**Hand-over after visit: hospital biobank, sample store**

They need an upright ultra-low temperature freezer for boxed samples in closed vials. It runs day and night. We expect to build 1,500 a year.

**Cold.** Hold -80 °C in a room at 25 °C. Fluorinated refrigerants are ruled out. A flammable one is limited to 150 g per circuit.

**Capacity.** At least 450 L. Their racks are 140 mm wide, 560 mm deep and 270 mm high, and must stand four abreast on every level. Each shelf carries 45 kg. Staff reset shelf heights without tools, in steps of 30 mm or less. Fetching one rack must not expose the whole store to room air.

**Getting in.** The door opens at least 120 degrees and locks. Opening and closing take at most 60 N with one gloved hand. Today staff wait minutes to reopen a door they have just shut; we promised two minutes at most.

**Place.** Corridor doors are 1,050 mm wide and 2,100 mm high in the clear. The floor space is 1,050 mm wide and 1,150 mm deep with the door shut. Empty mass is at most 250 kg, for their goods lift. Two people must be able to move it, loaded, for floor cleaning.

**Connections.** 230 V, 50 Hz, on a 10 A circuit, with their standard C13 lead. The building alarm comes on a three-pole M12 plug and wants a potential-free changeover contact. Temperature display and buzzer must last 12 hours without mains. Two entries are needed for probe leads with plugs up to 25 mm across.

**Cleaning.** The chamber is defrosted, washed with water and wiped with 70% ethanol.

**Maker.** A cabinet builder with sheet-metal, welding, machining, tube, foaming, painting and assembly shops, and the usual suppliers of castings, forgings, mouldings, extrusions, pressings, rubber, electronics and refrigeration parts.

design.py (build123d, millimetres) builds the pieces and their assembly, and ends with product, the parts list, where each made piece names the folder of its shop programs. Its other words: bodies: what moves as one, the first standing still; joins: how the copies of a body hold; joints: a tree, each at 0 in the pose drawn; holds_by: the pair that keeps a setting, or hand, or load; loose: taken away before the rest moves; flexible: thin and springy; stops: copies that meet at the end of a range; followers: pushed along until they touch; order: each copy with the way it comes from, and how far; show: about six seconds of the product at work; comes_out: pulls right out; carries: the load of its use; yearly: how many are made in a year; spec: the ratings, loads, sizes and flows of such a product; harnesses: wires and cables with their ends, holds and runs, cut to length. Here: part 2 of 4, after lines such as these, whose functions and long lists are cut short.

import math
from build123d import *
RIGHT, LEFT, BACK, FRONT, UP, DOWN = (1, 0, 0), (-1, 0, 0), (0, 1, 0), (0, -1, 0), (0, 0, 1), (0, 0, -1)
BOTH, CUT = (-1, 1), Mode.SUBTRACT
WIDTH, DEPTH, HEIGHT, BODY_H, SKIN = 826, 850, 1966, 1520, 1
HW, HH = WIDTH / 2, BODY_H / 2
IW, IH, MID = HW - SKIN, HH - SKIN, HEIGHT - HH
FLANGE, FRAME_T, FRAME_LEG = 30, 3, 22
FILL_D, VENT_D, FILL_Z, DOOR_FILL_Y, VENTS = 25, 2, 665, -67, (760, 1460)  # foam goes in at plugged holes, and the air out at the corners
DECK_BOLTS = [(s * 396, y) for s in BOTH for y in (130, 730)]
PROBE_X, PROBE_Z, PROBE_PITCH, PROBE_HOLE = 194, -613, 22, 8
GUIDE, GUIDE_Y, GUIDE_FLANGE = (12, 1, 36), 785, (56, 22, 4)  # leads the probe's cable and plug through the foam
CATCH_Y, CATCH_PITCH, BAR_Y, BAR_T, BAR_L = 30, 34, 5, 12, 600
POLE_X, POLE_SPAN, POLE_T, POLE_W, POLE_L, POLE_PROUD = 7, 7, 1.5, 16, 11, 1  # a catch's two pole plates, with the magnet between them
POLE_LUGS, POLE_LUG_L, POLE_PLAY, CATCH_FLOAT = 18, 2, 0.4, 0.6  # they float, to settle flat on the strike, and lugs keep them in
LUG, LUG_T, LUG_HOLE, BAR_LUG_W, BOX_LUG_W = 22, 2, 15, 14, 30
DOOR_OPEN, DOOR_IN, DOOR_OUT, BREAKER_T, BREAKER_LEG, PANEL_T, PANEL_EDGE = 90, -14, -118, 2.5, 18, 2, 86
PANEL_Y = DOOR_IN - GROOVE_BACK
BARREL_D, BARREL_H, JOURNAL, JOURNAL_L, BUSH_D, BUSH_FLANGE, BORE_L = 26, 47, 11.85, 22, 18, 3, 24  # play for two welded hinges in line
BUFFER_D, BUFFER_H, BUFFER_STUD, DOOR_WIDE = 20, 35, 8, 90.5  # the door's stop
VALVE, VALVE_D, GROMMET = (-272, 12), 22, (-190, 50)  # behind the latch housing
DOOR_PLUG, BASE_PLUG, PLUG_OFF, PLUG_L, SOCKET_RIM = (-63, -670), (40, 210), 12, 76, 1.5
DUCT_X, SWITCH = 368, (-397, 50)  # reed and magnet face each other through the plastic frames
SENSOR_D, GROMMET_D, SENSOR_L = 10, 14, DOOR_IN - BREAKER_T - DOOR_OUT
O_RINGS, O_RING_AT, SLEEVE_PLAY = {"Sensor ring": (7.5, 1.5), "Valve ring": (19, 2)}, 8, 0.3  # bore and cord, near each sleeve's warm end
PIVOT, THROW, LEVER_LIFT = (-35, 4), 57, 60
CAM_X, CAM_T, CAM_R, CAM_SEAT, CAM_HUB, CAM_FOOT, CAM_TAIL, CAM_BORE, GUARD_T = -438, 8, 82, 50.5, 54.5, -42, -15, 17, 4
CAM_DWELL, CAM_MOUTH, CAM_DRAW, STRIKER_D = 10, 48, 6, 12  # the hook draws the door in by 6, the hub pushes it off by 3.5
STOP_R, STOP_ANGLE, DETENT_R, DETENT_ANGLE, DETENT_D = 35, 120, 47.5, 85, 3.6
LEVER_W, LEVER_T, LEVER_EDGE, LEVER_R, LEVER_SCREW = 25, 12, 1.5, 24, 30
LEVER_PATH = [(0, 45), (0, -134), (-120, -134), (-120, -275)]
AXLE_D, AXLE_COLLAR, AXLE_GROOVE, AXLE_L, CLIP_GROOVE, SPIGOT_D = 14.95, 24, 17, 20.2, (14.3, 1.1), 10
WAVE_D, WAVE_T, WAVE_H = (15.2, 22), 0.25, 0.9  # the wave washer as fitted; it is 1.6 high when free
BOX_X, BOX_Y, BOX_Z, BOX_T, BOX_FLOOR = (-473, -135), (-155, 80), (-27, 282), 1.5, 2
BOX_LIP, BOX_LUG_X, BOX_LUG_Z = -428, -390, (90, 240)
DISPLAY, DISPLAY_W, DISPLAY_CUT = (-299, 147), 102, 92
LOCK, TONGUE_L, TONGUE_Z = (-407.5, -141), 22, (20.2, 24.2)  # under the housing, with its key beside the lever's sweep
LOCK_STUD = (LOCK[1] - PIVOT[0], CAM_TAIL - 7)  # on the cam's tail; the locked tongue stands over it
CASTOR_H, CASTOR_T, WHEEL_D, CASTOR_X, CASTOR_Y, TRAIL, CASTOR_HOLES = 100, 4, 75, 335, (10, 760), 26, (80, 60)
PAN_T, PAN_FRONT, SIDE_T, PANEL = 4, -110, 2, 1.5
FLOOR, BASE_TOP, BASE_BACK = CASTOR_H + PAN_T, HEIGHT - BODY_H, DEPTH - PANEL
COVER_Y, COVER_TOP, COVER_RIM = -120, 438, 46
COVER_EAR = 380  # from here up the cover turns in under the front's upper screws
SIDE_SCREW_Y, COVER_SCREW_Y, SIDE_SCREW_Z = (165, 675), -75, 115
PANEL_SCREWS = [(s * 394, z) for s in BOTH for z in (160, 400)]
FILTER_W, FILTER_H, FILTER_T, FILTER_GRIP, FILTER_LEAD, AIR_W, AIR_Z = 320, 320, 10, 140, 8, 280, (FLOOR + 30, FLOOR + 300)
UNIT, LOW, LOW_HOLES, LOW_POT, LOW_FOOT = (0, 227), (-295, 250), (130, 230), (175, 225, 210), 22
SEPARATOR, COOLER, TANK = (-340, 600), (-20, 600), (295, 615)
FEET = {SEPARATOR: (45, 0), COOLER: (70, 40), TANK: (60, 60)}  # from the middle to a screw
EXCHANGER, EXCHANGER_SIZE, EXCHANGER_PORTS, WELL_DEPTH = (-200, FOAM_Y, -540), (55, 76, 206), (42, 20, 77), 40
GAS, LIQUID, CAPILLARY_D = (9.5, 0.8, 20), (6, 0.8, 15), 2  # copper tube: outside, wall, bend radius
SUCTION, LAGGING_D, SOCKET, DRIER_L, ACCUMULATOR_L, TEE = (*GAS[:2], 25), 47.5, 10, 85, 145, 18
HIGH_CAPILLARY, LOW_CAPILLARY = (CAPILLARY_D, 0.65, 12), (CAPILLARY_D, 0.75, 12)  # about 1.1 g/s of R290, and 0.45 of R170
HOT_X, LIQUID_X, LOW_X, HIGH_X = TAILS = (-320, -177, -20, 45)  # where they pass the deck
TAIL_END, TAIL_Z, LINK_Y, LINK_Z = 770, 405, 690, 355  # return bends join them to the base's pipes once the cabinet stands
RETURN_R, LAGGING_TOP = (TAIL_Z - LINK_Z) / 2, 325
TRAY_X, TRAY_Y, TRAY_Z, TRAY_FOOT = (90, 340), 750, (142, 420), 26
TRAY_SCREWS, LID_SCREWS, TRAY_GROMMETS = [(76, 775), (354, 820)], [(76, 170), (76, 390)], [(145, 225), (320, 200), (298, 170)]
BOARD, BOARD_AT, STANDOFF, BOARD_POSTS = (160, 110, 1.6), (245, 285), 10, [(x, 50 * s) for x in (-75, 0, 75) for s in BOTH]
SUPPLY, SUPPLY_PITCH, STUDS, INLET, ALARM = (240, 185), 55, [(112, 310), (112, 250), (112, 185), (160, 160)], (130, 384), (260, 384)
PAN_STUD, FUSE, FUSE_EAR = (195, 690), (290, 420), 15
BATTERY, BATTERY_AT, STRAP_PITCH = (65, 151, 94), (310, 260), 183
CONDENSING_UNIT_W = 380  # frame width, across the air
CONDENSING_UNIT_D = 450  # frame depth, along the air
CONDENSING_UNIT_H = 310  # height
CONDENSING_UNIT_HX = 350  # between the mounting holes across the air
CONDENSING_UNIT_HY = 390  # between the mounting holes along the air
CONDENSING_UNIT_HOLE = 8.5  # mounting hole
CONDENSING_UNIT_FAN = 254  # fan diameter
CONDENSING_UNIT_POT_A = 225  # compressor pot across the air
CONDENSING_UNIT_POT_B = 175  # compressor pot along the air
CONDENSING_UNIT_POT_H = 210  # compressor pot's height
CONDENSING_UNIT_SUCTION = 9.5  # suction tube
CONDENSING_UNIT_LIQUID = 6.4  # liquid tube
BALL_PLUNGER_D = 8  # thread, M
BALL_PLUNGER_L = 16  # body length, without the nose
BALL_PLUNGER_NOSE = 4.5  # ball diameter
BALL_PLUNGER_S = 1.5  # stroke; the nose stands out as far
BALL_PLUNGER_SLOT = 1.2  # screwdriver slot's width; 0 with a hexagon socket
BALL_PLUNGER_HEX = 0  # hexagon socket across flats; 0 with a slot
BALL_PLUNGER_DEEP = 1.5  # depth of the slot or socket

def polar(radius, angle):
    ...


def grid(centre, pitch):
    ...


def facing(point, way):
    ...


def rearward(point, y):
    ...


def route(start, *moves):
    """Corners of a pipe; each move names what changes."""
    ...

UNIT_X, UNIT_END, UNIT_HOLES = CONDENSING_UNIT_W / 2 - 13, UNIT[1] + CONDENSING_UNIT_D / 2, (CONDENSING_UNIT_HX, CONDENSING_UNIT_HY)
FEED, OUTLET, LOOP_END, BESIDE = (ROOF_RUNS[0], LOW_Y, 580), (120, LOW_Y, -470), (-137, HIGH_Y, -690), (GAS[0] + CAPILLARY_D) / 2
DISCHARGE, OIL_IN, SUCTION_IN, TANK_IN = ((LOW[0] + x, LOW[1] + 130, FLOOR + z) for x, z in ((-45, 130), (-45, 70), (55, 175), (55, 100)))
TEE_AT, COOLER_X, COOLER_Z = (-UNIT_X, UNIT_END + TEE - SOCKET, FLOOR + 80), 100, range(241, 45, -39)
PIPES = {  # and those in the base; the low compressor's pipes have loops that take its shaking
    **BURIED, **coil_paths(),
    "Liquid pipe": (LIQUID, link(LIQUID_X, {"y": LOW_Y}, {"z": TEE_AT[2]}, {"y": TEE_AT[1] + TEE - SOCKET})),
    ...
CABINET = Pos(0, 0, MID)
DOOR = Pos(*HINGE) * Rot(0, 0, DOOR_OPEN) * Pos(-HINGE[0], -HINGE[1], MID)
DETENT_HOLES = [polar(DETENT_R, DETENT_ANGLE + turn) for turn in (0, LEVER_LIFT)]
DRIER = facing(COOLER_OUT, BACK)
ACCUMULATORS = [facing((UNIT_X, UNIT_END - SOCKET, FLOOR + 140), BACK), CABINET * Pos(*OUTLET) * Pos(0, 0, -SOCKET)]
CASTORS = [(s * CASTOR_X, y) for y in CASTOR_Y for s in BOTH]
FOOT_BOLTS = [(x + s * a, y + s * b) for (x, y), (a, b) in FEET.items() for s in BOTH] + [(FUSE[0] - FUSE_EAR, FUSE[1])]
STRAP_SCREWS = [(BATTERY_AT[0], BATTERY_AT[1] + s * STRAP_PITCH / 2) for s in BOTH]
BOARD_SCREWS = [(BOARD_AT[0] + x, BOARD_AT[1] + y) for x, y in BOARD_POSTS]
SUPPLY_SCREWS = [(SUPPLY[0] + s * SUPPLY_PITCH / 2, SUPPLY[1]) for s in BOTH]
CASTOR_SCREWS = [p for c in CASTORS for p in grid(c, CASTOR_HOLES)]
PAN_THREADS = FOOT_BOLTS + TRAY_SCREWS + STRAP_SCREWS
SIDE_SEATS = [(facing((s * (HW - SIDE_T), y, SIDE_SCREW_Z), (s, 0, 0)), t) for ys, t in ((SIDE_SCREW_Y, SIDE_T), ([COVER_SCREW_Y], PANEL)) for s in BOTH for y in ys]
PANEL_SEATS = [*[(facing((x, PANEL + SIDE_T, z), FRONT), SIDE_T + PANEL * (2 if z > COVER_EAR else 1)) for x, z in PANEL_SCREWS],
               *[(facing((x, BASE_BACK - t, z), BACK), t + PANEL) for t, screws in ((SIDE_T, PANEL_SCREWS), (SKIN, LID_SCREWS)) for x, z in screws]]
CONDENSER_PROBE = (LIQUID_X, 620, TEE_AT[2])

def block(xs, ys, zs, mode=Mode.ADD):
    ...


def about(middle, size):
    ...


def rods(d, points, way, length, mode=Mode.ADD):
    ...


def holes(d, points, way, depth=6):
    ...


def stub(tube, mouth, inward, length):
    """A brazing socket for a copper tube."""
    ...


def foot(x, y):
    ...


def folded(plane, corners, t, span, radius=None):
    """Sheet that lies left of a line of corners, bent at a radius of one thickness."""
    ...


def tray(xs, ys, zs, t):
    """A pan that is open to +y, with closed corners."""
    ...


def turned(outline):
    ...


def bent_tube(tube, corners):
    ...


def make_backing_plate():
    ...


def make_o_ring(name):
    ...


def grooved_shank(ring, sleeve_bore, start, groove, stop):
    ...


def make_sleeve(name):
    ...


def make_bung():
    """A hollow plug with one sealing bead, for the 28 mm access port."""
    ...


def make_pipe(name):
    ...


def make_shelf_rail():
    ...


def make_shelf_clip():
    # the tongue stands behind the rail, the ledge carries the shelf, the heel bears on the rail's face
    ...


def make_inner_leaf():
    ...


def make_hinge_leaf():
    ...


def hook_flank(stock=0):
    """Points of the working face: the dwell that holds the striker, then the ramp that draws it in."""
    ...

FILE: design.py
def make_cam(stock=0):
    flank, heel, root = hook_flank(stock), (CAM_R ** 2 - CAM_FOOT ** 2) ** 0.5, (-(CAM_HUB ** 2 - CAM_TAIL ** 2) ** 0.5, CAM_TAIL)
    with BuildPart() as cam:
        with BuildSketch():
            with BuildLine():
                ThreePointArc((heel, CAM_FOOT), (CAM_R, 0), polar(CAM_R, CAM_MOUTH + 2))
                Line(polar(CAM_R, CAM_MOUTH + 2), flank[4])
                ThreePointArc(*flank[2:])
                ThreePointArc(*flank[:3])
                ThreePointArc(flank[0], polar(THROW, -9), polar(CAM_SEAT, -3))
                ThreePointArc(polar(CAM_SEAT, -3), (CAM_SEAT, 0), polar(CAM_SEAT, CAM_DWELL))
                ThreePointArc(polar(CAM_SEAT, CAM_DWELL), polar(CAM_SEAT + 1, (CAM_DWELL + CAM_MOUTH) / 2), polar(CAM_HUB, CAM_MOUTH))  # pushes the door off its ice
                ThreePointArc(polar(CAM_HUB, CAM_MOUTH), (0, CAM_HUB), root)
                Polyline(root, (LOCK_STUD[0] - 7, CAM_TAIL), (LOCK_STUD[0] - 7, -29), (-40, -29), (-12, CAM_FOOT), (heel, CAM_FOOT))
            make_face()
            Circle(CAM_BORE / 2, mode=CUT)
            with BuildLine(mode=Mode.PRIVATE):
                track = CenterArc((0, 0), STOP_R, STOP_ANGLE + 0.8, LEVER_LIFT - 1.6)
            SlotArc(track, STRIKER_D + 1, mode=CUT)
        extrude(amount=CAM_T, dir=UP)
        holes(6, [(0, s * LEVER_SCREW, 0) for s in BOTH] + [(*LOCK_STUD, 0)], UP, CAM_T)
        holes(DETENT_D, [(*p, 0) for p in DETENT_HOLES], UP, CAM_T)
    return cam.part


def make_cam_guard():
    """Keeps fingers out of the hook."""
    with BuildPart() as guard:
        with BuildSketch():
            Polygon((-18, CAM_FOOT), (2 * CAM_R, CAM_FOOT), polar(2 * CAM_R, CAM_MOUTH), polar(CAM_HUB + 10, CAM_MOUTH), (-18, 44), align=None)
            Circle(CAM_R, mode=Mode.INTERSECT)
            Circle(12.5, mode=CUT)
        extrude(amount=GUARD_T, dir=DOWN)
        holes(6.6, [(0, s * LEVER_SCREW, 0) for s in BOTH], DOWN)
    return guard.part


def make_lever():
    with BuildPart() as lever:
        with BuildLine() as path:
            FilletPolyline(*LEVER_PATH, radius=LEVER_R)
        with BuildSketch(Plane.XZ.offset(-LEVER_PATH[0][1])):
            RectangleRounded(LEVER_T, LEVER_W, 1.5)
        sweep(path=path.wire())
        holes(6.6, [(0, s * LEVER_SCREW, -LEVER_W / 2) for s in BOTH], UP, LEVER_W)
    return lever.part


def make_lock_tongue():
    with BuildPart() as tongue:
        block((-8, 8), (-8, TONGUE_L), TONGUE_Z)
        fillet(tongue.edges().filter_by(Axis.Z), 6)
        block(about(0, 7.3), about(0, 7.3), TONGUE_Z, CUT)
    return tongue.part


def make_latch_housing():
    """Folded steel; it wraps the door's free edge and the striker."""
    (x0, x1), (y0, y1) = BOX_X, BOX_Y
    with BuildPart() as housing:
        folded(Plane.XY, [(BOX_LIP, y1), (x0, y1), (x0, y0), (x1, y0), (x1, DOOR_OUT - 0.5)], BOX_T, (BOX_Z[0], BOX_Z[1] - BOX_T))
        block((CAM_X - 2, BOX_LIP), (y1 - BOX_T, y1), about(PIVOT[1], 20), CUT)  # lets the striker in
        block(about(DISPLAY[0], DISPLAY_CUT), (y0, y0 + BOX_T), about(DISPLAY[1], DISPLAY_CUT), CUT)
        holes(4.5, [(x1, DOOR_OUT - LUG_HOLE, z) for z in BOX_LUG_Z], LEFT)
    return housing.part


def make_housing_top():
    (x0, x1), (y0, y1) = BOX_X, BOX_Y
    with BuildPart() as top:
        with BuildSketch() as outline:
            Polygon((BOX_LIP, y1), (x0, y1), (x0, y0), (x1, y0), (x1, DOOR_OUT - 0.5), (-HW - 4, DOOR_OUT - 0.5), (-HW - 4, y1 - 7), align=None)
            fillet([v for v in outline.vertices() if v.X == x0 or v.Y == y0], 2 * BOX_T)
        extrude(amount=BOX_T, dir=DOWN)
        holes(4.5, [(BOX_LUG_X, DOOR_OUT - LUG_HOLE, 0)], DOWN)
    return top.part


def make_housing_floor():
    with BuildPart() as floor:
        folded(Plane.YZ, [(BOX_Y[0], -BOX_FLOOR), (DOOR_OUT, -BOX_FLOOR), (DOOR_OUT, 16)], BOX_FLOOR, (-HW + 8, BOX_X[1] - 5))
        block(BOX_X, (BOX_Y[0], DOOR_OUT - 2 * BOX_FLOOR), (-BOX_FLOOR, 0))
        with BuildSketch():  # double-flat hole of a 19 mm cam lock
            with Locations(LOCK):
                Circle(9.6)
                Rectangle(16.2, 20, mode=Mode.INTERSECT)
        extrude(amount=-BOX_FLOOR, mode=CUT)
    return floor.part


# Base
def make_base_pan():
    x = HW - SIDE_T
    with BuildPart() as pan:
        folded(Plane.XZ, [(-x, FLOOR + 36), (-x, CASTOR_H), (x, CASTOR_H), (x, FLOOR + 36)], PAN_T, (PAN_FRONT, BASE_BACK - 2 * PAN_T))
        folded(Plane.YZ, [(0, CASTOR_H), (BASE_BACK, CASTOR_H), (BASE_BACK, FLOOR + 36)], PAN_T, about(0, 2 * x - 4 * PAN_T))
        with BuildSketch(Plane.XY.offset(CASTOR_H)):  # air inlets under the cover
            with Locations((0, PAN_FRONT / 2 - 2)):
                with GridLocations(180, 0, 3, 1):
                    RectangleRounded(165, 80, 10)
        extrude(amount=PAN_T, mode=CUT)
        for d, points in ((4, PAN_THREADS + [PAN_STUD]), (6.6, CASTOR_SCREWS + grid(LOW, LOW_HOLES)), (9, grid(UNIT, UNIT_HOLES))):
            holes(d, [(*p, CASTOR_H) for p in points], UP)
        for s in BOTH:
            holes(8.7, [(s * x, y, SIDE_SCREW_Z) for y in (COVER_SCREW_Y, *SIDE_SCREW_Y)], (-s, 0, 0))
    return pan.part


def make_base_side(side):
    with BuildPart() as wall:
        folded(Plane.XZ, [(HW, CASTOR_H), (HW, BASE_TOP), (HW - FLANGE, BASE_TOP)], SIDE_T, (PANEL + 2 * SIDE_T, BASE_BACK - 2 * SIDE_T))
        folded(Plane.XY, [(HW - FLANGE, PANEL), (HW, PANEL), (HW, BASE_BACK), (HW - FLANGE, BASE_BACK)], SIDE_T, (FLOOR + 36, BASE_TOP - 2 * SIDE_T))
        holes(6.6, [(HW, y, SIDE_SCREW_Z) for y in SIDE_SCREW_Y], LEFT)
        holes(6.6, [(x, y, BASE_TOP) for x, y in DECK_BOLTS if x > 0], DOWN)
        holes(5.4, [(x, 0, z) for x, z in PANEL_SCREWS if x > 0], BACK, DEPTH)
        with BuildSketch(Plane.YZ.offset(HW)):  # vent slit
            with Locations((790, 257)):
                SlotOverall(270, 5, rotation=90)
        extrude(amount=-SIDE_T, mode=CUT)
        if side > 0:
            holes(16.2, [(HW, *BASE_PLUG)], LEFT)
        else:
            mirror(about=Plane.YZ, mode=Mode.REPLACE)
    return wall.part


def make_base_front():
    with BuildPart() as wall:
        block(about(0, WIDTH - 24), (0, PANEL), (FLOOR, BASE_TOP - 0.5))
        for x in {x for x, _ in CASTOR_SCREWS}:  # lets the castors' nuts pass
            block(about(x, 14), (0, PANEL), (FLOOR, FLOOR + 10), CUT)
        block(about(0, AIR_W), (0, PANEL), AIR_Z, CUT)
        holes(4.5, [(x, 0, z) for x, z in PANEL_SCREWS], BACK)
    return wall.part


def make_rear_grille():
    # lets the condenser's air out; its other part is the lid of the electrics
    with BuildPart() as grille:
        with BuildSketch(Plane.XZ):
            with Locations((0, (CASTOR_H + BASE_TOP) / 2)):
                RectangleRounded(WIDTH, BASE_TOP - CASTOR_H, 2)
                with Locations((-157, 0)):
                    with GridLocations(14, 92, 30, 3):
                        SlotOverall(82, 8, rotation=90, mode=CUT)
            with Locations(INLET):
                RectangleRounded(40, 60, 3, mode=CUT)
            with Locations((sum(TRAY_X) / 2, 245)):  # the electrics breathe the room's air, and the buzzer is heard
                with GridLocations(8, 60, 24, 3):
                    SlotOverall(40, 2, rotation=90, mode=CUT)
            with Locations(ALARM):
                Circle(13, mode=CUT)
            with Locations(*PANEL_SCREWS, *LID_SCREWS):
                Circle(2.25, mode=CUT)
        extrude(amount=PANEL)
    return grille.part


def make_front_cover():
    x = HW - SIDE_T + PANEL
    with BuildPart() as cover:
        folded(Plane.XZ, [(x, CASTOR_H), (x, COVER_TOP), (x - COVER_RIM, COVER_TOP)], PANEL, (COVER_Y + COVER_RIM + 0.5, -3 * PANEL))
        mirror(about=Plane.YZ)
        for y, top in ((0, COVER_EAR - 2), (-3 * PANEL, COVER_TOP - 2 * PANEL)):
            folded(Plane.XY, [(-x, y), (-x, COVER_Y), (x, COVER_Y), (x, y)], PANEL, (CASTOR_H, top))
        folded(Plane.XY, [(FLANGE - x, 0), (-x, 0), (-x, COVER_Y), (x, COVER_Y), (x, 0), (x - FLANGE, 0)], PANEL, (COVER_EAR, COVER_TOP - 4 * PANEL))
        folded(Plane.YZ, [(COVER_Y + COVER_RIM, COVER_TOP), (COVER_Y, COVER_TOP), (COVER_Y, CASTOR_H)], PANEL, about(0, 2 * x - 4 * PANEL))
        holes(6.6, [(-HW, COVER_SCREW_Y, SIDE_SCREW_Z)], RIGHT, WIDTH)
        holes(5, [(a, 0, z) for a, z in PANEL_SCREWS], FRONT)
    return cover.part


def make_filter_guide():
    with BuildPart() as guide:
        x, y = FILTER_W / 2 + 0.5 + SKIN, -FILTER_T - SKIN - 1
        folded(Plane.XY, [(x + 16, 0), (x - SKIN, 0), (x - SKIN, y), (x - 12, y)], SKIN, about(0, FILTER_H - 20))
    return guide.part


def make_filter_frame():
    with BuildPart() as frame:
        y, top = -FILTER_T - 0.5, COVER_TOP - FLOOR - 4
        folded(Plane.YZ, [(y, FILTER_H), (y, top), (y - 22, top)], SKIN, about(0, FILTER_GRIP))
        block(about(0, FILTER_W), (y - SKIN, y), (0, FILTER_H))
        chamfer(frame.edges().filter_by(Axis.Y).group_by(Axis.Z)[0], FILTER_LEAD)
        with BuildSketch(Plane.XZ):
            with Locations((0, FILTER_H / 2)):
                with GridLocations(AIR_W / 2 + 4, AIR_W / 2 + 4, 2, 2):
                    RectangleRounded(AIR_W / 2 - 4, AIR_W / 2 - 4, 5)
        extrude(amount=2 * FILTER_T, mode=CUT)
    return frame.part


def make_filter_mat():
    with BuildPart() as mat:
        Box(FILTER_W - 4, FILTER_T, FILTER_H - 4)
        chamfer(mat.edges().filter_by(Axis.Y).group_by(Axis.Z)[0], FILTER_LEAD)
    return mat.part


def make_electrics_tray():
    # a box that shuts the electrics off from the refrigerant, and opens to the rear
    (x0, x1), (z0, z1), legs = TRAY_X, TRAY_Z, (TRAY_Y + 10, BASE_BACK - 14)
    with BuildPart() as box:
        tray(TRAY_X, (TRAY_Y, BASE_BACK), TRAY_Z, SKIN)
        block((x0, x0 + SKIN), (BASE_BACK - 2 * SKIN, BASE_BACK), TRAY_Z, CUT)
        folded(Plane.XY, [(x0 + SKIN, legs[0]), (x0 + SKIN, BASE_BACK), (x0 - TRAY_FOOT, BASE_BACK)], SKIN, (z0 + SKIN, z1 - SKIN))
        folded(Plane.XZ, [(x0 - TRAY_FOOT, FLOOR), (x0 + SKIN, FLOOR), (x0 + SKIN, z0 + 5)], SKIN, legs)
        folded(Plane.XZ, [(x1 - SKIN, z0 + 5), (x1 - SKIN, FLOOR), (x1 + TRAY_FOOT, FLOOR)], SKIN, legs)
        holes(4.5, [(*p, FLOOR) for p in TRAY_SCREWS], UP)
        holes(5.4, [(x, BASE_BACK, z) for x, z in LID_SCREWS], FRONT)
        holes(GROMMET_D, [(PROBE_X, GUIDE_Y, z1)], DOWN)
        for d, points in ((4.2, BOARD_SCREWS), (3.4, SUPPLY_SCREWS), (4, STUDS), (GROMMET_D, TRAY_GROMMETS)):
            holes(d, [(x, TRAY_Y, z) for x, z in points], BACK)
    return box.part


def make_inlet_bracket():
    x0, x1 = TRAY_X[0] + SKIN, TRAY_X[1] - SKIN
    with BuildPart() as bracket:
        folded(Plane.XY, [(x1, BASE_BACK - LUG), (x1, BASE_BACK), (x0, BASE_BACK), (x0, BASE_BACK - LUG)], PANEL, about(INLET[1], 68))
        block(about(INLET[0], 27.5), (BASE_BACK - PANEL, BASE_BACK), about(INLET[1], 47.5), CUT)  # IEC C14 inlet with switch
        holes(16.2, [(ALARM[0], BASE_BACK, ALARM[1])], FRONT)
    return bracket.part


def make_battery_strap():
    with BuildPart() as strap:
        x, y, z, toe = BATTERY[0] / 2 + 0.2, BATTERY[1] / 2 + 0.2, BATTERY[2], STRAP_PITCH / 2 + 10
        folded(Plane.YZ, [(-toe, 0), (-y, 0), (-y, z), (y, z), (y, 0), (toe, 0)], PANEL, about(0, 20))
        folded(Plane.XZ, [(-x, z - 20), (-x, z), (x, z), (x, z - 20)], PANEL, about(0, 40))
        holes(4.5, [(0, s * STRAP_PITCH / 2, 0) for s in BOTH], UP)
    return strap.part


def make_control_board():
    # controller, compressor relays, battery charger, buzzer and remote alarm contact; no network or logger
    with BuildPart() as board:
        block(about(0, BOARD[0]), about(0, BOARD[1]), (0, BOARD[2]))
        holes(3.2, [(*p, 0) for p in BOARD_POSTS], UP)
    return board.part


# Bought parts
def make_ring(bore, d, length):
    return turned([(bore / 2, 0), (d / 2, 0), (d / 2, length), (bore / 2, length)])


def make_slab(*size):
    with BuildPart() as slab:
        Box(*size)
    return slab.part


def hexagon(flats, z0, z1, mode=Mode.ADD):
    with BuildSketch(Plane.XY.offset(z0)) as outline:
        RegularPolygon(flats / 2, 6, major_radius=False)
    extrude(outline.sketch, z1 - z0, mode=mode)


def make_screw(d, length):
    """Button head, ISO 7380."""
    head, key = {3: (5.7, 2), 4: (7.6, 2.5), 5: (9.5, 3), 6: (10.5, 4), 8: (14, 5)}[d]
    with BuildPart() as screw:
        with BuildSketch(Plane.XZ):
            with BuildLine():
                Polyline((0.2 * head, 0.55 * d), (0, 0.55 * d), (0, -length), (d / 2, -length), (d / 2, 0), (head / 2, 0), (head / 2, 0.08 * d))
                RadiusArc((head / 2, 0.08 * d), (0.2 * head, 0.55 * d), -0.6 * head)
            make_face()
        revolve(axis=Axis.Z)
        hexagon(key, 0.22 * d, d, CUT)
    return screw.part


def make_nut(d, flats, height):
    with BuildPart() as nut:
        hexagon(flats, 0, height)
        holes(d, [(0, 0, 0)], UP, height)
    return nut.part


def make_clinch_nut(d):
    shank, body, height = {4: (5.4, 7.9, 2), 5: (6.4, 8.7, 2), 6: (8.7, 11, 4)}[d]
    return turned([(d / 2, -0.9), (shank / 2, -0.9), (shank / 2, 0), (body / 2, 0), (body / 2, height), (d / 2, height)])


def make_hinge_bush():
    return turned([(6, 0), (12, 0), (12, BUSH_FLANGE), (BUSH_D / 2, BUSH_FLANGE), (BUSH_D / 2, 20), (6, 20)])


def make_buffer():
    return turned([(0, -BUFFER_STUD), (3, -BUFFER_STUD), (3, 0), (BUFFER_D / 2, 0), (BUFFER_D / 2, BUFFER_H), (0, BUFFER_H)])


def make_circlip():
    r = CLIP_GROOVE[0] / 2
    with BuildPart() as clip:
        with BuildSketch():
            with Locations((0, 0.4)):
                Circle(r + 1.8)
            with Locations(*[(s * 3.4, -8.3) for s in BOTH]):
                Circle(1.8)
                Circle(0.85, mode=CUT)
            Circle(r, mode=CUT)
            Rectangle(3.3, 2 * r, align=(Align.CENTER, Align.MAX), mode=CUT)
        extrude(amount=1)
    return clip.part


def make_wave_washer():
    wave = (WAVE_H - WAVE_T) / 2
    rims = [Edge.make_spline([(*polar(d / 2, a), wave + polar(wave, 3 * a)[0]) for a in range(0, 360, 10)], periodic=True) for d in WAVE_D]
    with BuildPart() as washer:
        extrude(Face.make_surface_from_curves(*rims), WAVE_T, dir=UP)
    return washer.part


def make_cap_screw():
    """ISO 4762 M6 x 8."""
    with BuildPart() as screw:
        add(turned([(0, -8), (3, -8), (3, 0), (5, 0), (5, 6), (0, 6)]))
        hexagon(5, 2.7, 6, CUT)
    return screw.part


def make_grommet():
    r = GROMMET_D / 2
    return turned([(r - 2, 2), (r + 2, 2), (r + 2, 0), (r - 0.1, 0), (r - 0.1, -SKIN), (r + 0.6, -SKIN), (r - 0.5, -SKIN - 3), (r - 2, -SKIN - 3)])


def make_fill_plug():
    r, neck = FILL_D / 2, -SKIN - 0.05
    return turned([(0, 1.5), (15, 1.5), (15, 0), (r - 0.1, 0), (r - 0.1, neck), (r + 0.5, neck), (r - 0.5, -9.5), (r - 1.3, -9.5), (r - 1.3, 0), (0, 0)])


AXLE_Z = WHEEL_D / 2 - CASTOR_H


def castor_plate():
    block(about(0, CASTOR_HOLES[0] + 16), about(0, CASTOR_HOLES[1] + 16), (-CASTOR_T, 0))
    holes(6.6, [(*p, 0) for p in grid((0, 0), CASTOR_HOLES)], DOWN)
    rods(54, [(0, 0, 0)], DOWN, 12)


def castor_fork(trail):
    with BuildSketch(Plane.YZ) as cheek:
        Polygon((26, -12), (-30, -12), (-trail - 10, AXLE_Z - 8), (-trail + 10, AXLE_Z - 8), align=None)
    extrude(cheek.sketch, 34, both=True)
    block(about(0, 61), (-80, 80), (-CASTOR_H, -16), CUT)
    rods(10, [(-34, -trail, AXLE_Z)], RIGHT, 68)


def make_castor_plate():
    with BuildPart() as plate:
        castor_plate()
        rods(12, [(0, 0, -12)], DOWN, 4.1)
        rods(20, [(0, 0, -16.1)], DOWN, 2)
    return plate.part


def make_castor_fork():
    with BuildPart() as fork:
        castor_fork(TRAIL)
        holes(12.1, [(0, 0, -12)], DOWN)
        folded(Plane.YZ, [(-28, -13), (-62, -13), (-74, -32)], 2.5, about(0, 56), 8)  # brake pedal
    return fork.part


def make_fixed_castor():
    with BuildPart() as castor:
        castor_fork(0)
        castor_plate()
    return castor.part


def make_twin_wheel():
    with BuildPart() as wheel:
        rods(WHEEL_D, [(-30, 0, 0), (4, 0, 0)], RIGHT, 26)
        fillet(wheel.edges().filter_by(GeomType.CIRCLE), 5)
        rods(24, [(-4, 0, 0)], RIGHT, 8)
        holes(10.1, [(-30, 0, 0)], RIGHT, 60)
    return wheel.part


def condensing_unit_helper(points, d):
    with BuildPart() as pipe:
        with BuildLine() as path:
            FilletPolyline(*points, radius=12)
        with BuildSketch(Plane(path.line @ 0, z_dir=path.line % 0)):
            Circle(d / 2)
        sweep(path=path.line)
    return pipe.part


def make_condensing_unit_frame():
    low = (Align.CENTER, Align.MIN, Align.MIN)
    front, mid = -CONDENSING_UNIT_D / 2, CONDENSING_UNIT_H / 2 + 10  # the air inlet; the fan's height
    with BuildPart() as frame:
        with Locations((0, front, 18)):  # a folded tray on two feet
            Box(CONDENSING_UNIT_W - 60, CONDENSING_UNIT_D, 2, align=low)
        with Locations((CONDENSING_UNIT_W / 2 - 31, front, 0), (31 - CONDENSING_UNIT_W / 2, front, 0)):
            Box(2, CONDENSING_UNIT_D, 20, align=low)
        with Locations((CONDENSING_UNIT_W / 2 - 16, front, 0), (16 - CONDENSING_UNIT_W / 2, front, 0)):
            Box(32, CONDENSING_UNIT_D, 2, align=low)
        with GridLocations(CONDENSING_UNIT_HX, CONDENSING_UNIT_HY, 2, 2):
            Cylinder(CONDENSING_UNIT_HOLE / 2, 10, mode=Mode.SUBTRACT)
        with Locations((0, front + 8, 20)):  # the condenser's fins
            Box(CONDENSING_UNIT_W - 80, 60, CONDENSING_UNIT_H - 20, align=low)
        with Locations((0, front + 8, mid)):
            with GridLocations(6, 1, int((CONDENSING_UNIT_W - 90) / 6), 1):
                Box(3, 8, CONDENSING_UNIT_H - 30, mode=Mode.SUBTRACT)
        with Locations(*[Location((s * (CONDENSING_UNIT_W / 2 - 40), front + y, z), (90, 0, 0)) for s in (-1, 1) for y in (24, 52) for z in range(55, int(CONDENSING_UNIT_H) - 20, 50)]):
            Torus(12.5, 4.7)  # the tube's return bends
        with Locations((0, front + 68, 20)):  # the fan's shroud
            Box(CONDENSING_UNIT_W - 80, 20, CONDENSING_UNIT_H - 20, align=low)
        with Locations((0, front + 68, 21.5)):
            Box(CONDENSING_UNIT_W - 83, 18.5, CONDENSING_UNIT_H - 23, align=low, mode=Mode.SUBTRACT)
        with Locations(Location((0, front + 100.5, mid), (90, 0, 0))):
            Cylinder(CONDENSING_UNIT_FAN / 2 + 5.5, 28)
            Cylinder(CONDENSING_UNIT_FAN / 2 + 4, 32, mode=Mode.SUBTRACT)
        with Locations(Location((0, front + 116, mid), (0, 45, 0)), Location((0, front + 116, mid), (0, -45, 0))):  # the motor's bracket
            Box(CONDENSING_UNIT_FAN + 10, 3, 14)
        with Locations(Location((0, front + 137, mid), (90, 0, 0))):  # the fan's motor and shaft
            Cylinder(38, 45)
        with Locations(Location((0, front + 102, mid), (90, 0, 0))):
            Cylinder(3, 30)
    return frame.part


def make_condensing_unit_fan():
    with BuildPart() as fan:
        with PolarLocations(0, 5):
            with Locations(Location((CONDENSING_UNIT_FAN / 4 + 8, 0, 0), (32, 0, 0))):
                Box(CONDENSING_UNIT_FAN / 2 - 16, CONDENSING_UNIT_FAN * 0.2, 1.5)
        Cylinder(CONDENSING_UNIT_FAN / 2, 40, mode=Mode.INTERSECT)
        Cylinder(24, 22)
        Cylinder(3.1, 60, mode=Mode.SUBTRACT)
    return Part() + Location((0, 100 - CONDENSING_UNIT_D / 2, CONDENSING_UNIT_H / 2 + 10), (90, 0, 0)) * fan.part


def make_condensing_unit_compressor():
    with BuildPart() as compressor:
        y = 172 - CONDENSING_UNIT_D / 2 + CONDENSING_UNIT_POT_B / 2
        with BuildSketch(Plane((0, y, 36))):
            Ellipse(CONDENSING_UNIT_POT_A / 2, CONDENSING_UNIT_POT_B / 2)
        extrude(amount=CONDENSING_UNIT_POT_H)
        fillet(compressor.edges().group_by(Axis.Z)[0] + compressor.edges().group_by(Axis.Z)[-1], 0.18 * CONDENSING_UNIT_POT_B)
        with BuildSketch(Plane((0, y, 36 + 0.4 * CONDENSING_UNIT_POT_H))):  # the weld between the two shells
            Ellipse(CONDENSING_UNIT_POT_A / 2 + 3, CONDENSING_UNIT_POT_B / 2 + 3)
        extrude(amount=5)
        with Locations((0, y, 34.5)):  # the foot plate on four rubber feet
            Box(CONDENSING_UNIT_POT_A - 10, CONDENSING_UNIT_POT_B - 10, 3)
        with Locations((0, y, 29)):
            with GridLocations(CONDENSING_UNIT_POT_A - 32, CONDENSING_UNIT_POT_B - 32, 2, 2):
                Cylinder(10, 18)
        with Locations((0, y + CONDENSING_UNIT_POT_B / 2 + 6, 36 + 0.62 * CONDENSING_UNIT_POT_H)):  # the terminal box
            Box(62, 40, 56)
        fillet(compressor.faces().sort_by(Axis.Y)[-1].edges(), 4)
    return compressor.part


def make_condensing_unit_pipes():
    side, pot, back = CONDENSING_UNIT_W / 2 - 13, 172 - CONDENSING_UNIT_D / 2 + CONDENSING_UNIT_POT_B / 2, CONDENSING_UNIT_D / 2
    with BuildPart() as pipes:
        add(condensing_unit_helper([(-CONDENSING_UNIT_POT_A / 2, pot, 130), (-side, pot, 130), (-side, 38 - CONDENSING_UNIT_D / 2, 130), (40 - CONDENSING_UNIT_W / 2, 38 - CONDENSING_UNIT_D / 2, 130)], CONDENSING_UNIT_LIQUID))  # hot gas to the condenser
        add(condensing_unit_helper([(40 - CONDENSING_UNIT_W / 2, 38 - CONDENSING_UNIT_D / 2, 80), (-side, 38 - CONDENSING_UNIT_D / 2, 80), (-side, back, 80)], CONDENSING_UNIT_LIQUID))  # liquid out, through the drier
        with Locations(Location((-side, pot - 20, 80), (90, 0, 0))):
            Cylinder(10, 90)
        add(condensing_unit_helper([(CONDENSING_UNIT_POT_A / 2, pot, 140), (side, pot, 140), (side, back, 140)], CONDENSING_UNIT_SUCTION))  # suction in
    return pipes.part

def make_ball_plunger_body():
    r = BALL_PLUNGER_NOSE / 2
    lip = 0.12 * r
    mouth = math.sqrt(r * r - max(0, r - BALL_PLUNGER_S - lip) ** 2) + 0.02
    with BuildPart() as body:
        with Locations((0, 0, -BALL_PLUNGER_L / 2)):
            Cylinder(BALL_PLUNGER_D / 2, BALL_PLUNGER_L)
        chamfer(body.edges().filter_by(GeomType.CIRCLE), 0.08 * BALL_PLUNGER_D)
        with Locations((0, 0, -lip / 2)):
            Cylinder(mouth, lip, mode=Mode.SUBTRACT)  # rolled in, keeps the ball
        with Locations((0, 0, -lip - 0.3 * BALL_PLUNGER_L)):
            Cylinder(r + 0.05, 0.6 * BALL_PLUNGER_L, mode=Mode.SUBTRACT)  # room for the spring
        if BALL_PLUNGER_SLOT:
            with Locations((0, 0, BALL_PLUNGER_DEEP / 2 - BALL_PLUNGER_L)):
                Box(2 * BALL_PLUNGER_D, BALL_PLUNGER_SLOT, BALL_PLUNGER_DEEP, mode=Mode.SUBTRACT)
        else:
            with BuildSketch(Plane.XY.offset(-BALL_PLUNGER_L)):
                RegularPolygon(BALL_PLUNGER_HEX / 2, 6, major_radius=False)
            extrude(amount=BALL_PLUNGER_DEEP, mode=Mode.SUBTRACT)
    return body.part


def make_ball_plunger_ball():
    with BuildPart() as ball:
        with Locations((0, 0, BALL_PLUNGER_S - BALL_PLUNGER_NOSE / 2)):
            Sphere(BALL_PLUNGER_NOSE / 2)
    return ball.part


def make_coil_seal():
    with BuildPart() as seal:
        block(about(0, AIR_W + 20), (PANEL, UNIT[1] - CONDENSING_UNIT_D / 2 + 8), (AIR_Z[0] - 10, AIR_Z[1] + 10))
        block(about(0, AIR_W), (0, UNIT[1]), AIR_Z, CUT)
    return seal.part


def make_low_compressor():
    a, b, h = LOW_POT
    with BuildPart() as compressor:
        with BuildSketch(Plane.XY.offset(18)):
            Ellipse(a / 2, b / 2)
        extrude(amount=h)
        fillet(compressor.edges().filter_by(GeomType.ELLIPSE), 28)
        block((-28, 28), (b / 2 - 14, b / 2 + 26), about(130, 56))  # terminal box
        block(about(0, LOW_HOLES[0] + 26), about(0, LOW_HOLES[1] + 26), (16, 19))
        rods(22, [(*p, 0) for p in grid((0, 0), LOW_HOLES)], UP, LOW_FOOT)  # rubber grommets on sleeves
        holes(6.6, [(*p, 0) for p in grid((0, 0), LOW_HOLES)], UP, LOW_FOOT)
        for tube, end in ((LIQUID, DISCHARGE), (LIQUID, OIL_IN), (GAS, SUCTION_IN), (LIQUID, TANK_IN)):
            stub(tube, Vector(end) - (LOW[0], LOW[1] - SOCKET, FLOOR), FRONT, 70)
        rods(6, [(45, -140, 170)], BACK, 70)  # charging tube
    return compressor.part


def make_oil_separator():
    with BuildPart() as separator:
        rods(64, [(0, 0, 0)], UP, 220)
        fillet(separator.edges().sort_by(Axis.Z)[-1], 15)
        holes(56, [(0, 0, 6)], UP, 198)
        holes(6.1, [(0, 0, 220)], DOWN, 20)
        foot(*FEET[SEPARATOR])
        for y, z, inward in ((-50, 190, BACK), (-50, 20, BACK), (50, 190, FRONT)):
            stub(LIQUID, (0, y, z), inward, 24)
    return separator.part


def make_pressure_switch():
    return turned([(0, -SOCKET), (3, -SOCKET), (3, 0), (5, 0), (5, 20), (14, 20), (14, 45), (0, 45)])


def make_desuperheater():
    """A finned coil in the fan's air, which takes the heat of compression out of the low stage's gas."""
    passes = [(s * COOLER_X, 0, z) for k, z in enumerate(COOLER_Z) for s in BOTH[::(-1) ** k]]
    with BuildPart() as cooler:
        with GridLocations(8, 0, 22, 1):
            Box(0.5, 50, 260, align=(Align.CENTER, Align.CENTER, Align.MIN))
        holes(7, [(-COOLER_X, 0, z) for z in COOLER_Z], RIGHT, 2 * COOLER_X)
        add(bent_tube((7.7, 0.8, 12), [(-COOLER_X, 40, COOLER_Z[0]), *passes, (-COOLER_X, 40, COOLER_Z[-1])]))
        foot(*FEET[COOLER])
    return cooler.part


def make_expansion_tank():
    """Holds the low stage's gas at about 10 bar when the freezer is warm."""
    with BuildPart() as tank:
        rods(150, [(0, 0, 2)], UP, 300)
        fillet(tank.edges().filter_by(GeomType.CIRCLE), 8)
        holes(145, [(0, 0, 6)], UP, 292)
        stub(LIQUID, (0, -90, 236), BACK, 20)
        foot(*FEET[TANK])
    return tank.part


def make_cascade_exchanger():
    """A brazed plate stack, with a well for the probe."""
    (x, y, z), bottom = EXCHANGER_PORTS, -EXCHANGER_SIZE[2] / 2
    with BuildPart() as exchanger:
        Box(*EXCHANGER_SIZE)
        fillet(exchanger.edges().filter_by(Axis.X), 12)
        for s in BOTH:
            block(about(0, 48), about(s * y, 28), about(0, 2 * z + 20), CUT)
        for tube, a, b, c in ((LIQUID, -1, -1, 1), (LOW_CAPILLARY, 1, -1, -1), (HIGH_CAPILLARY, 1, 1, -1), (GAS, 1, 1, 1)):
            stub(tube, (a * (x + SOCKET), b * y, c * z), (-a, 0, 0), 29)
        rods(SENSOR_D - 0.2, [(0, 0, bottom)], DOWN, 25)
        holes(6.1, [(0, 0, bottom + WELL_DEPTH)], DOWN, WELL_DEPTH + 25)
    return exchanger.part


def make_liquid_tee():
    with BuildPart() as tee:
        rods(9, [(0, -TEE, 0)], BACK, 2 * TEE)
        rods(8, [(0, 0, 0)], UP, TEE)
        for d, way in ((CONDENSING_UNIT_LIQUID, FRONT), (LIQUID[0], BACK), (LIQUID[0], UP)):
            holes(d + 0.1, [Vector(way) * (TEE - SOCKET)], way, SOCKET)
        holes(5, [(0, -TEE, 0)], BACK, 2 * TEE)
        holes(4, [(0, 0, 0)], UP, TEE)
    return tee.part


def make_return_bend(tube):
    return bent_tube((tube[0] + 1.7, 0.8, RETURN_R - 1), route((0, -SOCKET, 0), {"y": RETURN_R}, {"z": -2 * RETURN_R}, {"y": -SOCKET}))


def make_charging_bend():
    """Each stage is evacuated and charged through the third leg, which is then pinched and brazed shut."""
    with BuildPart() as bend:
        add(make_return_bend(LIQUID))
        rods(5, [(0, RETURN_R + 2.8, -RETURN_R)], BACK, 42)
        holes(3.4, [(0, RETURN_R, -RETURN_R)], BACK, 35)
    return bend.part


def make_drier():
    seat = DRIER_L - SOCKET
    return turned([(2.2, 0), (3, 0), (3, 16), (9.5, 24), (9.5, 66), (4, 74), (4, DRIER_L), (3.05, DRIER_L), (3.05, seat), (2.2, seat)])


ACCUMULATOR_SKIN = [(6, 0), (6, 15), (23.5, 29)]


def double_ended(half):
    return turned(half + [(r, ACCUMULATOR_L - z) for r, z in half[::-1]])


def make_accumulator():
    return double_ended([(22, 30), (4, 16), (4, SOCKET), (4.8, SOCKET), (4.8, 0), *ACCUMULATOR_SKIN])


def make_accumulator_lagging():
    return double_ended([(36.5, 0), *ACCUMULATOR_SKIN])


def make_reducer(d):
    r, fine = d / 2 + 0.05, CAPILLARY_D / 2 + 0.05
    return turned([(fine, -20), (fine + 1, -20), (fine + 1, -10), (r + 1, -2), (r + 1, SOCKET), (r, SOCKET), (r, 0), (r - 0.8, 0), (fine, -9)])


def make_tail_lagging():
    """Closes round a suction pipe's tail and return bend, once these are brazed."""
    apex = TAIL_END + RETURN_R
    with BuildPart() as wrap:
        block(about(0, LAGGING_D), (LINK_Y - LAGGING_D / 2, apex + LAGGING_D / 2), (LAGGING_TOP, BASE_TOP))
        block((-6, 6), (LINK_Y - 6, apex + 6), (LINK_Z - 6, BASE_TOP), CUT)
        block((-6, 6), (LINK_Y - 6, LINK_Y + 20), (LAGGING_TOP, LINK_Z), CUT)
    return wrap.part


def make_fuse_block():
    with BuildPart() as holder:
        block((-8, 8), (-20, 20), (0, 20))
        block((-22, 0), (-6, 6), (0, 3))
        holes(4.5, [(-FUSE_EAR, 0, 0)], UP)
        for s in BOTH:
            block(about(0, 4.8), about(15 * s, 0.8), (20, 27))
    return holder.part


def make_lagging(name):
    """Slit foam tube, sealed round a suction pipe; it stops short of the last joint to be brazed."""
    (d, _, radius), (_, turn, *corners, end) = PIPES[name]
    return bent_tube((LAGGING_D, (LAGGING_D - d) / 2, radius), [(*turn[:2], LAGGING_TOP), *corners, Vector(end) + (0, SOCKET, 0)])


def make_chamber_probe():
    """A thin sheath in a PTFE plug, which keeps it off the liner and pulls out into the chamber."""
    r = PROBE_HOLE / 2
    return turned([(0, -12), (r - 0.5, -12), (r + 0.3, -SKIN - 0.05), (r - 0.1, -SKIN - 0.05), (r - 0.1, 0), (5, 0), (5, 1), (1.5, 1), (1.5, 11), (0, 11)])


def make_cascade_probe():
    tip = EXCHANGER[2] - EXCHANGER_SIZE[2] / 2 + WELL_DEPTH + HH - 1
    return turned([(0, -4), (7, -4), (7, 0), *grooved_shank("Sensor ring", SENSOR_D, 0, O_RING_AT, 15), (3, 15), (3, tip), (0, tip)])


def make_condenser_probe():
    with BuildPart() as probe:
        block((-4, 4), (-10, 10), (-3, 9))
        holes(LIQUID[0], [(0, -10, 0)], BACK, 20)
        block(about(0, LIQUID[0]), (-10, 10), (-3, 0), CUT)
    return probe.part


def make_door_switch():
    return turned([(0, 0.5 - SENSOR_L), *grooved_shank("Sensor ring", SENSOR_D, 0.5 - SENSOR_L, -O_RING_AT, 0), (8, 0), (8, 12), (0, 12)])


def make_magnetic_catch():
    with BuildPart() as catch:
        block((0, 3), (POLE_PROUD, 14), about(0, CATCH_PITCH + 12))
        block((0, 12), (POLE_PROUD, 14), about(0, 22))
        for y, width in ((0, POLE_W), (POLE_L - POLE_LUG_L - CATCH_FLOAT, POLE_LUGS)):
            block(about(POLE_X, POLE_SPAN + POLE_PLAY), (y, POLE_L), about(0, width + POLE_PLAY), CUT)
        holes(4.5, [(0, 7, s * CATCH_PITCH / 2) for s in BOTH], RIGHT)
    return catch.part


def make_catch_magnet():
    with BuildPart() as magnet:
        for y, width in ((0, POLE_W), (POLE_L - POLE_LUG_L, POLE_LUGS)):
            block(about(POLE_X, POLE_SPAN), (y, POLE_L), about(0, width))
        block(about(POLE_X, POLE_SPAN - 2 * POLE_T), (0, 2), about(0, POLE_W), CUT)  # the ferrite lies back between its poles
    return magnet.part


def make_relief_valve():
    return turned([(6, DOOR_OUT - PANEL_Y), *grooved_shank("Valve ring", VALVE_D, DOOR_OUT - PANEL_Y, -O_RING_AT, 0), (17, 0), (17, 12), (6, 12)])


def snaps(half_width, panel):
    """Two barbs that spring out behind a panel."""
    with BuildSketch(Plane.XZ) as barbs:
        Polygon((half_width - 0.5, -panel - 0.05), (half_width - 0.5, -panel - 7), (half_width + 0.6, -panel - 0.05), align=None)
        mirror(about=Plane.YZ)
    extrude(barbs.sketch, 4, both=True)


def make_display():
    with BuildPart() as display:
        block(about(0, DISPLAY_W), about(0, DISPLAY_W), (0, 2))
        fillet(display.edges().filter_by(Axis.Z), 4)
        block(about(0, 78), (-22, 40), (1.7, 2), CUT)
        block(about(0, DISPLAY_CUT - 0.4), about(0, DISPLAY_CUT - 0.4), (-18, 0))
        block(about(0, 30), (-DISPLAY_CUT, 0), (-18, -8), CUT)  # room for its plug
        snaps(DISPLAY_CUT / 2, BOX_T)
    return display.part


def make_mains_inlet():
    with BuildPart() as inlet:
        block(about(0, 31), about(0, 51.5), (0, 3))
        block(about(0, 27.1), about(0, 47.1), (-24, 0))
        with BuildSketch(Plane.XY.offset(3)):
            Polygon((-12.3, -21.8), (12.3, -21.8), (12.3, -10.2), (7.3, -5.2), (-7.3, -5.2), (-12.3, -10.2), align=None)
        extrude(amount=-16.5, mode=CUT)
        with Locations((-7, -15.5, -6), (7, -15.5, -6), (0, -11.5, -6)):
            Box(2, 4, 15.5)
        with Locations((-4, 17.5, -28), (4, 17.5, -28), (0, -11.5, -28)):
            Box(0.8, 4.8, 8)
        block(about(0, 17.6), about(14, 12.6), (3, 6.5))  # rocker
        snaps(27.5 / 2, PANEL)
    return inlet.part


def make_power_supply():
    with BuildPart() as supply:
        block((-39, 25), about(0, 51), (0, 28))
        block((25, 39), about(0, 51), (0, 15))
        holes(3, [(s * SUPPLY_PITCH / 2, 0, 0) for s in BOTH], UP, 4.5)
    return supply.part


def make_battery():
    with BuildPart() as battery:
        block(about(0, BATTERY[0]), about(0, BATTERY[1]), (0, BATTERY[2]))
        fillet(battery.edges().group_by(Axis.Z)[-1], 2)
        for s in BOTH:
            block(about(s * 20, 4.8), (BATTERY[1] / 2, BATTERY[1] / 2 + 7), about(BATTERY[2] - 12, 0.8))
    return battery.part


def make_panel_socket():
    return turned([(0, -10), (8, -10), (8, 0), (11, 0), (11, SOCKET_RIM), (6, SOCKET_RIM), (6, -8), (0, -8)])


def make_angle_plug():
    """An angled M12 plug with 8 poles; the cable leaves along +x."""
    with BuildPart() as plug:
        rods(20, [(-12, 0, PLUG_OFF)], RIGHT, PLUG_L + 12)
        fillet(plug.edges().filter_by(GeomType.CIRCLE), 2)
        rods(18, [(0, 0, SOCKET_RIM)], UP, PLUG_OFF - SOCKET_RIM)
        rods(12, [(0, 0, SOCKET_RIM)], DOWN, 8)
    return plug.part


def make_lock_barrel():
    with BuildPart() as barrel:
        rods(19, [(0, 0, 0)], UP, 20)
        block((-8, 8), (-10, 10), (0, 20), Mode.INTERSECT)
        rods(23, [(0, 0, 0)], DOWN, 2.5)
        holes(13.1, [(0, 0, -2.5)], UP, 23)
    return barrel.part


def make_lock_plug():
    with BuildPart() as plug:
        rods(13, [(0, 0, -2.5)], UP, TONGUE_Z[0] + 2.5)
        block(about(0, 7), about(0, 7), TONGUE_Z)
        block(about(0, 2.3), about(0, 7.8), (-2.5, 11), CUT)
        holes(4, [(0, 0, TONGUE_Z[1])], DOWN, 10)
    return plug.part


def ring_places(y, edge, upright):
    """Two facing lengths of a mitred frame."""
    return [Rot(0, a + (0 if upright else 90), 0) * Pos(edge - (HW if upright else HH), y) for a in (0, 180)]


def edge_place(side, y, z):
    """On the inside of the shell's or the door's side, x along the depth."""
    return Plane((side * IW, y, z), BACK, (-side, 0, 0)).location


if __name__ == "__main__":
    m3x5, m3x6, m4x6, m4x8, m4x16, m5x16, m6x12, m6x16, m6x20, m6x35, m8x16 = (
        make_screw(*size) for size in ((3, 5), (3, 6), (4, 6), (4, 8), (4, 16), (5, 16), (6, 12), (6, 16), (6, 20), (6, 35), (8, 16)))
    clinch4, clinch6, stop_nut, toothed4, toothed6 = make_clinch_nut(4), make_clinch_nut(6), make_nut(6, 10, 7), make_ring(4.3, 8, 0.5), make_ring(6.4, 11, 0.7)
    backing, leaf, inner_leaf, clip, rail = make_backing_plate(), make_hinge_leaf(), make_inner_leaf(), make_shelf_clip(), make_shelf_rail()
    wheel, bung, plug, plug_nut, accumulator, mount = make_twin_wheel(), make_bung(), make_angle_plug(), make_nut(16, 20, 4), make_accumulator(), make_slab(19, 19, 4)
    lock, middle_coil = DOOR * Pos(*LOCK, BOX_Z[0] - BOX_FLOOR), make_pipe("Middle coil")
    assembly = Compound(children=[
        Location() * make_base_pan(),  # Base pan-1
        Location() * make_base_side(-1),  # Left base side-1
        Location() * make_base_side(1),  # Right base side-1
        Location() * make_base_front(),  # Base front-1
        Pos(0, DEPTH) * make_rear_grille(),  # Rear grille-1
        Location() * make_front_cover(),  # Front cover-1
        *[p * Pos(0, 0, t + 0.7) * m6x12 for p, t in SIDE_SEATS],  # Side screw
        *[p * Pos(0, 0, t) * toothed6 for p, t in SIDE_SEATS],  # Side washer
        *[p * facing((0, 0, -PAN_T), DOWN) * clinch6 for p, _ in SIDE_SEATS],  # Side nut
        *[p * Pos(0, 0, t + 0.5) * m4x8 for p, t in PANEL_SEATS],  # Panel screw
        *[p * Pos(0, 0, t) * toothed4 for p, t in PANEL_SEATS],  # Panel washer
        *[p * Rot(180, 0, 0) * clinch4 for p, _ in PANEL_SEATS],  # Panel nut
        Location() * make_coil_seal(),  # Coil seal-1
        *[Pos(0, 0, FLOOR + FILTER_H / 2) * Rot(0, a, 0) * make_filter_guide() for a in (0, 180)],  # Filter guide
        Pos(0, 0, FLOOR) * make_filter_frame(),  # Filter frame-1
        Pos(0, -FILTER_T / 2 - 0.5, FLOOR + FILTER_H / 2) * make_filter_mat(),  # Filter mat-1
        *[Pos(*p, CASTOR_H) * make_castor_plate() for p in CASTORS[:2]],  # Castor plate
        *[Pos(*p, CASTOR_H) * make_castor_fork() for p in CASTORS[:2]],  # Castor fork
        *[Pos(x, y - TRAIL, WHEEL_D / 2) * wheel for x, y in CASTORS[:2]],  # Front wheel
        *[Pos(*p, CASTOR_H) * make_fixed_castor() for p in CASTORS[2:]],  # Fixed castor
        *[Pos(*p, WHEEL_D / 2) * wheel for p in CASTORS[2:]],  # Rear wheel
        *[facing((*p, CASTOR_H - CASTOR_T), DOWN) * m6x16 for p in CASTOR_SCREWS],  # Castor screw
        *[Pos(*p, FLOOR) * stop_nut for p in CASTOR_SCREWS],  # Castor nut
        Pos(*UNIT, FLOOR) * make_condensing_unit_frame(),  # Condenser-1
        Pos(*UNIT, FLOOR) * make_condensing_unit_fan(),  # Fan-1
        Pos(*UNIT, FLOOR) * make_condensing_unit_compressor(),  # High compressor-1
        Pos(*UNIT, FLOOR) * make_condensing_unit_pipes(),  # Unit pipes-1
        *[Pos(*p, FLOOR + 2) * m8x16 for p in grid(UNIT, UNIT_HOLES)],  # Unit screw
        *[facing((*p, CASTOR_H), DOWN) * make_nut(8, 13, 9.2) for p in grid(UNIT, UNIT_HOLES)],  # Unit nut
        Pos(*LOW, FLOOR) * make_low_compressor(),  # Low compressor-1
        *[Pos(*p, FLOOR + LOW_FOOT) * m6x35 for p in grid(LOW, LOW_HOLES)],  # Mount screw
        *[facing((*p, CASTOR_H), DOWN) * stop_nut for p in grid(LOW, LOW_HOLES)],  # Mount nut
        Pos(*SEPARATOR, FLOOR) * make_oil_separator(),  # Oil separator-1
        Pos(*SEPARATOR, FLOOR + 220) * make_pressure_switch(),  # Pressure switch-1
        Pos(*TEE_AT) * Pos(0, 0, TEE) * make_pressure_switch(),  # Pressure switch-2
        Pos(*TEE_AT) * make_liquid_tee(),  # Liquid tee-1
        Pos(*CONDENSER_PROBE) * make_condenser_probe(),  # Condenser probe-1
        Pos(*COOLER, FLOOR) * make_desuperheater(),  # Desuperheater-1
        Pos(*TANK, FLOOR) * make_expansion_tank(),  # Expansion tank-1
        CABINET * Pos(*EXCHANGER) * make_cascade_exchanger(),  # Cascade exchanger-1
        Pos(*EXCHANGER[:2], BASE_TOP) * make_cascade_probe(),  # Cascade probe-1
        *[p * make_sleeve("Sensor sleeve") for p in (Pos(*EXCHANGER[:2], BASE_TOP), DOOR * rearward(SWITCH, DOOR_OUT))],  # Sensor sleeve
        *[p * Pos(0, 0, O_RING_AT) * make_o_ring("Sensor ring") for p in (Pos(*EXCHANGER[:2], BASE_TOP), DOOR * rearward(SWITCH, DOOR_OUT))],  # Sensor ring
        *[Pos(*p, FLOOR + 3) * m4x8 for p in FOOT_BOLTS],  # Foot screw
        *[Pos(*p, FLOOR + t) * m4x6 for t, points in ((SKIN, TRAY_SCREWS), (PANEL, STRAP_SCREWS)) for p in points],  # Tray screw
        DRIER * make_drier(),  # Drier-1
        *[p * accumulator for p in ACCUMULATORS],  # Accumulator
        CABINET * Pos(*FEED) * make_reducer(GAS[0]),  # Reducer-1
        CABINET * facing(LOOP_END, DOWN) * make_reducer(LIQUID[0]),  # Liquid reducer-1
        *[Pos(x, TAIL_END, TAIL_Z) * make_charging_bend() for x in TAILS[:2]],  # Charging bend
        *[Pos(x, TAIL_END, TAIL_Z) * make_return_bend(GAS) for x in TAILS[2:]],  # Return bend
        facing(SUCTION_IN, FRONT) * Pos(0, 0, -SOCKET) * make_ring(GAS[0] + 3, LAGGING_D, 34),  # Stub lagging-1
        *[Pos(x, 0) * make_tail_lagging() for x in TAILS[2:]],  # Tail lagging
        ACCUMULATORS[0] * make_accumulator_lagging(),  # Accumulator lagging-1
        Location() * make_pipe("Liquid pipe"),  # Liquid pipe-1
        Location() * make_pipe("High suction pipe"),  # High suction pipe-1
        Location() * make_pipe("Discharge pipe"),  # Discharge pipe-1
        Location() * make_pipe("Oil return pipe"),  # Oil return pipe-1
        Location() * make_pipe("Hot gas pipe"),  # Hot gas pipe-1
